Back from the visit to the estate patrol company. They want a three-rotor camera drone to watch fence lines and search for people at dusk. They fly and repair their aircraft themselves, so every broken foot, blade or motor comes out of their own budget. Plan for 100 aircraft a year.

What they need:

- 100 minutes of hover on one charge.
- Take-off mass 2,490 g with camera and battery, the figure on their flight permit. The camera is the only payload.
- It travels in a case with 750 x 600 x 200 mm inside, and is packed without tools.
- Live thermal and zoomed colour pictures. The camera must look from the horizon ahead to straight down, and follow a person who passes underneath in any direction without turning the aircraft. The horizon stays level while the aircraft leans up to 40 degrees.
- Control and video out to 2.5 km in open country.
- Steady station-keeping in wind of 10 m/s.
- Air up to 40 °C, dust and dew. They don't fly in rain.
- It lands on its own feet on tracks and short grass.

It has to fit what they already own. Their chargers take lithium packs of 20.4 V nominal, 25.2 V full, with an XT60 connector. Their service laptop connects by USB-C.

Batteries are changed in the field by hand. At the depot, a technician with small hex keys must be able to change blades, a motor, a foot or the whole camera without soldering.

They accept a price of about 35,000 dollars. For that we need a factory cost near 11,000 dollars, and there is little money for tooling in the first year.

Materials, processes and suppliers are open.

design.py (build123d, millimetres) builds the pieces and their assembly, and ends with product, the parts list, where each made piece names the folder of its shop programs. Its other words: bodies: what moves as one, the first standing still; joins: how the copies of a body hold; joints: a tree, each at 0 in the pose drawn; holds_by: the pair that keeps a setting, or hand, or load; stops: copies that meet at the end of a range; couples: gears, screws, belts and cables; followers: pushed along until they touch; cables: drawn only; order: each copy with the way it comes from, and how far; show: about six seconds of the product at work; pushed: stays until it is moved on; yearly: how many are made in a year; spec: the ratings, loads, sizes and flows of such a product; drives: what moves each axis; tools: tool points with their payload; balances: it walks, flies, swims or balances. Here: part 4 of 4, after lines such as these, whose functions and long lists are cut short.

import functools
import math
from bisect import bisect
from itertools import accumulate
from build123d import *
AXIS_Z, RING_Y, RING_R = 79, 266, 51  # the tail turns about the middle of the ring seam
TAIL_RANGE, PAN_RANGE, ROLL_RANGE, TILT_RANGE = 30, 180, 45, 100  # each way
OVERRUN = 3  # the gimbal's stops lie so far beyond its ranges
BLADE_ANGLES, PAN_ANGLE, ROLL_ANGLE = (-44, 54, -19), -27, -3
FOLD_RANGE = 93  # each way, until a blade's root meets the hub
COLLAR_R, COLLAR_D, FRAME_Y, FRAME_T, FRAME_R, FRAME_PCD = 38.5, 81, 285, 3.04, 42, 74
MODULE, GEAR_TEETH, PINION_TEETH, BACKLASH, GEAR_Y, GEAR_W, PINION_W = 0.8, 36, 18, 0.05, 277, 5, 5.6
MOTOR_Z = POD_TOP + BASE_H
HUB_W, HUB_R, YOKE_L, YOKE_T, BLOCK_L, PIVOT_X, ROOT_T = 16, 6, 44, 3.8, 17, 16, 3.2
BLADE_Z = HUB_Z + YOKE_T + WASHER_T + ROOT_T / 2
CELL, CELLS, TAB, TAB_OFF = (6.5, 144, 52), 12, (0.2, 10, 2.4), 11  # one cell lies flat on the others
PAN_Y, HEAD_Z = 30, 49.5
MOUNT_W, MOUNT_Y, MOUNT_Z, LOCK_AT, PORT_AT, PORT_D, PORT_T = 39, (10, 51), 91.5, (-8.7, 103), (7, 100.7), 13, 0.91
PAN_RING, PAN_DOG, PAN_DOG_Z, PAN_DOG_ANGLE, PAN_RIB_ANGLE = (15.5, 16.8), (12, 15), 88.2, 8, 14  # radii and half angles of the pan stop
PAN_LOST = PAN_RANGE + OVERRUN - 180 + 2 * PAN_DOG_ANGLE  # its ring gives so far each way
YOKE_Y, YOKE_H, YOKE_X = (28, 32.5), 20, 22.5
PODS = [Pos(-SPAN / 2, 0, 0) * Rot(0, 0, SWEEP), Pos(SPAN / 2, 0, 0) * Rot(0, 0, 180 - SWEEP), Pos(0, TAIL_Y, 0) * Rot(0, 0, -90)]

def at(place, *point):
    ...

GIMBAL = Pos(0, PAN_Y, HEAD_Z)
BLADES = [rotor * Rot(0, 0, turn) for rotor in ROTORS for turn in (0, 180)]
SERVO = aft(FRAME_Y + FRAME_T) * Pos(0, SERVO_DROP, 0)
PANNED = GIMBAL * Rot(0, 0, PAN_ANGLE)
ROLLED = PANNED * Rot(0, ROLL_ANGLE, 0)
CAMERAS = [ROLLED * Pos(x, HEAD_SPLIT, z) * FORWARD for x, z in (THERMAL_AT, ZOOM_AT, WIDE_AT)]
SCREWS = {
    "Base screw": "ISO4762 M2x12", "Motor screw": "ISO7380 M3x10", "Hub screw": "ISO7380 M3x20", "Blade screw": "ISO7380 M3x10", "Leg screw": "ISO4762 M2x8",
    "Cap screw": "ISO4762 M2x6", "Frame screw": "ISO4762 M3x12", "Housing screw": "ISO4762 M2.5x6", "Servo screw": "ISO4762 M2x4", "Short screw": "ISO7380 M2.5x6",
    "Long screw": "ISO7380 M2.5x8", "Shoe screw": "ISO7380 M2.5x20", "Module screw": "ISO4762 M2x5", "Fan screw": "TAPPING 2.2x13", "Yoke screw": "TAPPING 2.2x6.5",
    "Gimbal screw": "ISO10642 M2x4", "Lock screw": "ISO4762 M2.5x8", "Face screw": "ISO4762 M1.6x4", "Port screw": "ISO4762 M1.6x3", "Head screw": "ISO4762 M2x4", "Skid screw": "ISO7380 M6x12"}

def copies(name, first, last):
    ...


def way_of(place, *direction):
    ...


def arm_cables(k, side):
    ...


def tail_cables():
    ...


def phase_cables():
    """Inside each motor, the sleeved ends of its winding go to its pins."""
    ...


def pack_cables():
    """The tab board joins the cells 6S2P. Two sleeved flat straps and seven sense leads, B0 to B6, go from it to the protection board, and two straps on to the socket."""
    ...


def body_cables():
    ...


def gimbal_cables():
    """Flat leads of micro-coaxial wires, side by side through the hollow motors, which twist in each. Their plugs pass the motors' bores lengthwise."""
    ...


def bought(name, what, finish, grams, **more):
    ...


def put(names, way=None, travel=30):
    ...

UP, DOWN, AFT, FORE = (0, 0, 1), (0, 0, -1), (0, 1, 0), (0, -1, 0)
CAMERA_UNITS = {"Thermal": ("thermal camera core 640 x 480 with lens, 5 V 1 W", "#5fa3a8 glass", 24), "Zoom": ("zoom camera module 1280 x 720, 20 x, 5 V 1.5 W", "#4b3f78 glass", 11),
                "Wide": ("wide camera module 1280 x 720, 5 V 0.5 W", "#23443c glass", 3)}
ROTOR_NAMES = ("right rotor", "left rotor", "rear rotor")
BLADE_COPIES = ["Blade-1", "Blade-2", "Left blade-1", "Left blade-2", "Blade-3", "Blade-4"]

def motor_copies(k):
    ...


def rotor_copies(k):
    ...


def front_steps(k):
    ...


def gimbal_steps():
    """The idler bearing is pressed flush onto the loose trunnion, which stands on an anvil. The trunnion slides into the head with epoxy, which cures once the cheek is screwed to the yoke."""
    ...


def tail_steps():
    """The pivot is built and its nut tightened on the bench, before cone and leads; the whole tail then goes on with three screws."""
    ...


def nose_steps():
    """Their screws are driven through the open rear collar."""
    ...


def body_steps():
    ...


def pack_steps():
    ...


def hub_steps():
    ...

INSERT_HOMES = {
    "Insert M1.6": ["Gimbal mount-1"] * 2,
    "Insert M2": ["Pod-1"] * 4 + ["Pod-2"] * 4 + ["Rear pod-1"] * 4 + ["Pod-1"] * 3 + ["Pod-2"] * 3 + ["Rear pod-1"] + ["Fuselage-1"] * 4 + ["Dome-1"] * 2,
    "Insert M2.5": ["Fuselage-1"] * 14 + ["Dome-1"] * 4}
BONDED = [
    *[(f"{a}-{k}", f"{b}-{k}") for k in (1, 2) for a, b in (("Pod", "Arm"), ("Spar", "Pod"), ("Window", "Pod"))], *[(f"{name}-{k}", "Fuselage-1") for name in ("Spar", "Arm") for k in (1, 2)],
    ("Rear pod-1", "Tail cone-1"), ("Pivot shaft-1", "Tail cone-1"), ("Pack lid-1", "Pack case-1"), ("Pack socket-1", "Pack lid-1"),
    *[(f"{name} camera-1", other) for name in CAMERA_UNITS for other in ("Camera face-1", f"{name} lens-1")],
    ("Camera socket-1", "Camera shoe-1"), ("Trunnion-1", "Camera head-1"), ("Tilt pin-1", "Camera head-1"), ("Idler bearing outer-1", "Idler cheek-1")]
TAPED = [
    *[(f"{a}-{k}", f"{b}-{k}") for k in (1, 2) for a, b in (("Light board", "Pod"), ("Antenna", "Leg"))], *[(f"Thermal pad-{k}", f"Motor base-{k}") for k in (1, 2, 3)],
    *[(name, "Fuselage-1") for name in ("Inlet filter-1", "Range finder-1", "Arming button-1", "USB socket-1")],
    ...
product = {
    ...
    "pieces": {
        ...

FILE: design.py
        **bought("Protection board", "battery protection board 6S 60 A with balancer, soft start, fuse and thermistor", "#1f5c35 plastic", 16),
        **bought("Pack plug", "XT60 plug, 30 A, 60 A peak", "yellow plastic", 4), **bought("Pack socket", "XT60 socket, 30 A, 60 A peak", "yellow plastic", 4),
        **bought("Video radio", "video radio module 2.4 GHz, 5 V 4 W", "tin", 14), **bought("Command radio", "command radio module 900 MHz, 5 V 1.5 W", "tin", 7),
        **bought("Antenna", "helical antenna, 900 MHz and 2.4 GHz, with coaxial lead", "black plastic", 3), **bought("Fan", "fan 25 x 25 x 7, 5 V 0.4 W", "black plastic", 5),
        **bought("Video computer", "video computer module with heat sink, 5 V 5 W", "#2a2a2a anodised aluminium", 26),
        **bought("Satellite receiver", "satellite receiver with patch antenna and compass, 5 V 0.3 W", "#c9b79c plastic", 14),
        **bought("Range finder", "laser range finder module, 5 V 0.4 W", "black plastic", 4), **bought("Arming button", "sealed push button 10 x 6 with lead", "#6d6f72 rubber", 0.5),
        **bought("USB socket", "USB-C panel socket with lead and its two 5k1 resistors", "#3a3a3c plastic", 0.4),
        **bought("Gimbal controller", "three-axis gimbal controller with plug, 25 V 8 W", "#1f5c35 plastic", 6), **bought("Camera socket", "board socket, 20 ways, with lead", "black plastic", 1),
        **bought("Head board", "camera interface module with inertial sensor, 5 V 0.3 W", "#1f5c35 plastic", 3),
        **bought("Damper", "silicone damper grommet, bore 3.5, for a hole of 4.6", "#3d6fb5 rubber", 0.2, material="silicone"),
        **bought("Cable grommet", "silicone cable grommet and strain relief for a hole of 8", "black rubber", 0.2, material="silicone"),
        **{f"{name} bearing {ring}": {"bought": f"BEARING {size}"} for name, size in (("Tail", 6801), ("Idler", 684)) for ring in ("inner", "outer")},
        **{f"Insert M{d}": {"bought": f"INSERT M{d}x{length}"} for d, length in ((1.6, 3), (2, 3), (2.5, 4))},
        **{name: {"bought": size, "finish": "stainless steel" if "M1.6" in size else "blackened steel"} for name, size in SCREWS.items()},
        **bought("Friction washer", "stainless shim washer 5.2 x 14 x 0.5", "stainless steel", 0.5),
        **bought("Wave spring", "stainless wave spring 5.3 x 10, 0.2 thick, free height 1.3, 60 N/mm", "stainless steel", 0.1),
        "Frame nut": {"bought": "CLINCH M3"}, "Frame washer": {"bought": "ISO7089 M3"}, "Pinion washer": {"bought": "ISO7089 M2.5"},
        "Shaft nut": {"bought": "ISO4035 M12x1"}, "Trunnion": {"bought": "ISO2338 4x10"}, "Tilt pin": {"bought": "ISO2338 2x6"}},
    "bodies": {
        "airframe": ["Fuselage-1"],
        "tail": ["Tail cone-1", "Rear pod-1", "Rear pod cap-1", "Cap screw-1", "Pivot shaft-1", *copies("Cable grommet", 1, 2), "Tail gear-1", "Shaft nut-1", "Bearing spacer-1", *copies("Tail bearing inner", 1, 2), "Motor base-3", "Thermal pad-3", "Motor controller-3",
                 *motor_copies(3), *copies("Phase socket", 7, 9), *copies("Base screw", 9, 12), *copies("Motor screw", 9, 12), *copies("Insert M2", 9, 12), "Insert M2-19"],
        "servo output": ["Servo output-1", "Pinion-1", "Pinion washer-1", "Short screw-15"],
        **{name: rotor_copies(k + 1) for k, name in enumerate(ROTOR_NAMES)},
        **{f"blade {k + 1}": [name] for k, name in enumerate(BLADE_COPIES)},
        "pan arm": ["Pan arm-1", "Gimbal rotor-1", "Gimbal stator-2", *copies("Gimbal screw", 4, 9)],
        "pan stop": ["Pan stop-1"],
        "yoke": ["Yoke-1", "Idler cheek-1", *copies("Cheek cap", 1, 2), *copies("Yoke screw", 1, 2), "Idler bearing outer-1", "Gimbal rotor-2", "Gimbal stator-3", *copies("Gimbal screw", 10, 15)],
        "head": ["Camera head-1", "Camera face-1", "Trunnion-1", "Idler bearing inner-1", "Gimbal rotor-3", "Head board-1", "Tilt pin-1", *copies("Head screw", 1, 3), *copies("Heat pad", 1, 3), *copies("Face screw", 1, 2),
                 *[f"{name} {part}-1" for name in CAMERA_UNITS for part in ("camera", "lens")]]},
    # Every metal thread, the shaft's nut too, is set with medium threadlocker.
    "joins": [
        *[[a, b, "glue"] for a, b in BONDED],
        *[[a, b, "glue"] for a, b in TAPED],  # adhesive film or a dab of silicone, which peels off for a repair
        *[[f"{name}-{k + 1}", home, "press"] for name, homes in INSERT_HOMES.items() for k, home in enumerate(homes)],  # pressed in hot, so that the nylon melts round the knurl
        *[[f"{name}-{k}", seat, "press"] for name, seat in (("Tail bearing outer", "Bearing housing-1"), ("Cable grommet", "Pivot shaft-1")) for k in (1, 2)], ["Idler bearing inner-1", "Trunnion-1", "press"],
        *[[name, "Rear frame-1", "press"] for name in copies("Frame nut", 1, 3)],
        ["Pack plug-1", "Pack socket-1", "press"], *[[f"Motor plug-{k}", f"Motor socket-{k}", "press"] for k in (1, 2, 3)],  # split pins, which are pulled out by hand
        *[[name, "Power board-1", "solder"] for name in copies("Motor socket", 1, 3)], *[[name, "Tab board-1", "solder"] for name in copies("Cell", 1, CELLS)],
        *[[name, f"Motor controller-{k // 3 + 1}", "solder"] for k, name in enumerate(copies("Phase socket", 1, 9))],
        ["Battery cover-1", "Fuselage-1", "snap"], ["Pack case-1", "Fuselage-1", "snap"]],
    "joints": [
        {"name": "tail tilt", "type": "hinge", "on": "airframe", "moves": "tail", "at": [0, FRAME_Y, AXIS_Z], "axis": [0, 1, 0], "range": [-TAIL_RANGE, TAIL_RANGE]},
        {"name": "servo", "type": "hinge", "on": "airframe", "moves": "servo output", "at": list(SERVO.position), "axis": [0, 1, 0]},
        *[{"name": name, "type": "hinge", "on": on, "moves": name, "at": list(at(pod, 0, 0, MOTOR_Z)), "axis": [0, 0, 1]} for name, on, pod in zip(ROTOR_NAMES, ("airframe", "airframe", "tail"), PODS)],
        *[{"name": f"fold {k + 1}", "type": "hinge", "on": ROTOR_NAMES[k // 2], "moves": f"blade {k + 1}", "at": list(at(place, PIVOT_X, 0, BLADE_Z)), "axis": [0, 0, 1], "range": [-FOLD_RANGE, FOLD_RANGE],
           "holds_by": [f"Friction washer-{2 * k + 2}", name]} for k, (name, place) in enumerate(zip(BLADE_COPIES, BLADES))],
        {"name": "camera pan", "type": "hinge", "on": "airframe", "moves": "pan arm", "at": [0, PAN_Y, MOUNT_Z], "axis": [0, 0, 1], "range": [-PAN_RANGE - PAN_ANGLE, PAN_RANGE - PAN_ANGLE]},
        {"name": "pan stop", "type": "hinge", "on": "pan arm", "moves": "pan stop", "at": [0, PAN_Y, PAN_DOG_Z], "axis": [0, 0, 1], "range": [-PAN_LOST, PAN_LOST]},
        {"name": "camera roll", "type": "hinge", "on": "pan arm", "moves": "yoke", "at": list(at(PANNED, 0, YOKE_Y[1], 0)), "axis": way_of(PANNED, *AFT), "range": [-ROLL_RANGE - ROLL_ANGLE, ROLL_RANGE - ROLL_ANGLE]},
        {"name": "camera tilt", "type": "hinge", "on": "yoke", "moves": "head", "at": list(GIMBAL.position), "axis": way_of(ROLLED, 1, 0, 0), "range": [-TILT_RANGE, TILT_RANGE]}],
    "stops": [
        *[{"joint": f"fold {k + 1}", "at": end, "between": [name, f"Hub yoke-{k // 2 + 1}"]} for k, name in enumerate(BLADE_COPIES) for end in (-FOLD_RANGE, FOLD_RANGE)],
        *[{"joint": joint, "at": side * reach - pose, "between": pair} for side in (-1, 1) for joint, reach, pose, pair in (
            ("pan stop", PAN_LOST, 0, ["Pan stop-1", "Pan arm-1"]), ("camera roll", ROLL_RANGE + OVERRUN, ROLL_ANGLE, ["Yoke-1", "Pan arm-1"]),
            ("camera tilt", TILT_RANGE + OVERRUN, 0, ["Tilt pin-1", "Idler cheek-1"]))]],
    "followers": [{"joint": "pan stop", "between": ["Pan stop-1", "Gimbal mount-1"], "pushed": True}],
    "couples": [{"follows": "servo", "drive": "tail tilt", "ratio": -GEAR_TEETH / PINION_TEETH, "between": ["Pinion-1", "Tail gear-1"]}],
    "drives": [
        *[{"joint": name, "by": [f"Motor stator-{k + 1}", f"Motor bell-{k + 1}"], "rated": 0.3, "peak": 0.65, "speed": 27000} for k, name in enumerate(ROTOR_NAMES)],
        {"joint": "tail tilt", "by": ["Servo case-1", "Servo output-1"], "rated": 0.5, "peak": 1.4, "speed": 330},
        *[{"joint": f"camera {name}", "by": [f"Gimbal stator-{k + 1}", f"Gimbal rotor-{k + 1}"], "rated": 0.02, "peak": 0.04, "speed": 180} for k, name in enumerate(("pan", "roll", "tilt"))]],
    "tools": [{"on": "Thermal lens-1", "at": list(at(CAMERAS[0], 0, 0, 3.2)), "payload_kg": 0}],  # the camera is the only payload
    "balances": True,
    # Rails: pack 20.4 V (25.2 V full), 14 A in hover and 40 A at full thrust, from the tab board through the protection board, the XT60 and a 14 AWG lead to the power board's shunt,
    #   and on through an XT30 each to the three motor controllers (12 A each, 18 AWG; each has 220 uF and cuts its bridge at 20 A by its own shunt), and to the camera socket (0.4 A);
    #   5 V 3 A from the power board to the flight board, the computer, the radios, the fan and the sensors; 7.4 V 2 A from the power board to the servo; 3.3 V made on the flight board and on each motor controller.
    # Each rotor motor: three pins into the controller under it, whose signal lead comes from the flight board (front ones through the power board); no encoder or brake. Lights: from the front controllers.
    # Servo: a latched 3 A plug on the power board. Gimbal motors, encoders, cameras and inertial sensor: the gimbal controller, by the flat lead. Range finder, satellite receiver, command radio: the flight board's front plugs.
    # Camera commands, attitude and position: a serial link from the flight board through the power board to the computer, and from there through the camera socket. Fan and video radio: the computer.
    # The arming button toggles a latch that opens or shuts the three gates which the motor signals pass; processor and watchdog can only shut them, and without a signal the controllers stop.
    # The grey, white and black plastic leads each hold several cores, the return among them, and the USB lead has four
    "cables": [*arm_cables(0, "right"), *arm_cables(1, "left"), *tail_cables(), *phase_cables(), *pack_cables(), *body_cables(), *gimbal_cables()],
    "order": [
        put("Fuselage-1"), put(copies("Insert M2.5", 1, 14), UP, 110), put(copies("Insert M2", 20, 23), AFT, 30),
        *nose_steps(), *front_steps(1), *front_steps(2), *tail_steps(), *body_steps(), *gimbal_steps(), *pack_steps(), *hub_steps()],
    "show": [
        {"move": {"right rotor": 540, "left rotor": -540, "rear rotor": 540, "camera pan": -PAN_ANGLE, "camera roll": -ROLL_ANGLE}, "seconds": 1.2, "steady": True},
        {"move": {"right rotor": 1440, "left rotor": -1440, "rear rotor": 1440, "tail tilt": 25, "camera pan": -60, "camera roll": 20, "camera tilt": 35}, "seconds": 1.6, "steady": True},
        {"move": {"right rotor": 2520, "left rotor": -2520, "rear rotor": 2520, "tail tilt": -25, "camera pan": 100, "camera roll": -20, "camera tilt": 80}, "seconds": 2, "steady": True},
        {"move": {"right rotor": 3240, "left rotor": -3240, "rear rotor": 3240, "tail tilt": 0, "camera pan": 0, "camera roll": 0, "camera tilt": 0}, "seconds": 1.4, "steady": True}],
    "spec": {"grams": 2490, "volts": 20.4, "watts": 285, "run_hours": 1.67,
             "loads": [{"on": f"Motor base-{k + 1}", "newtons": 20, "way": [0, 0, 1], "at": list(at(pod, 0, 0, MOTOR_Z))} for k, pod in enumerate(PODS)]},  # full thrust on a full pack
}
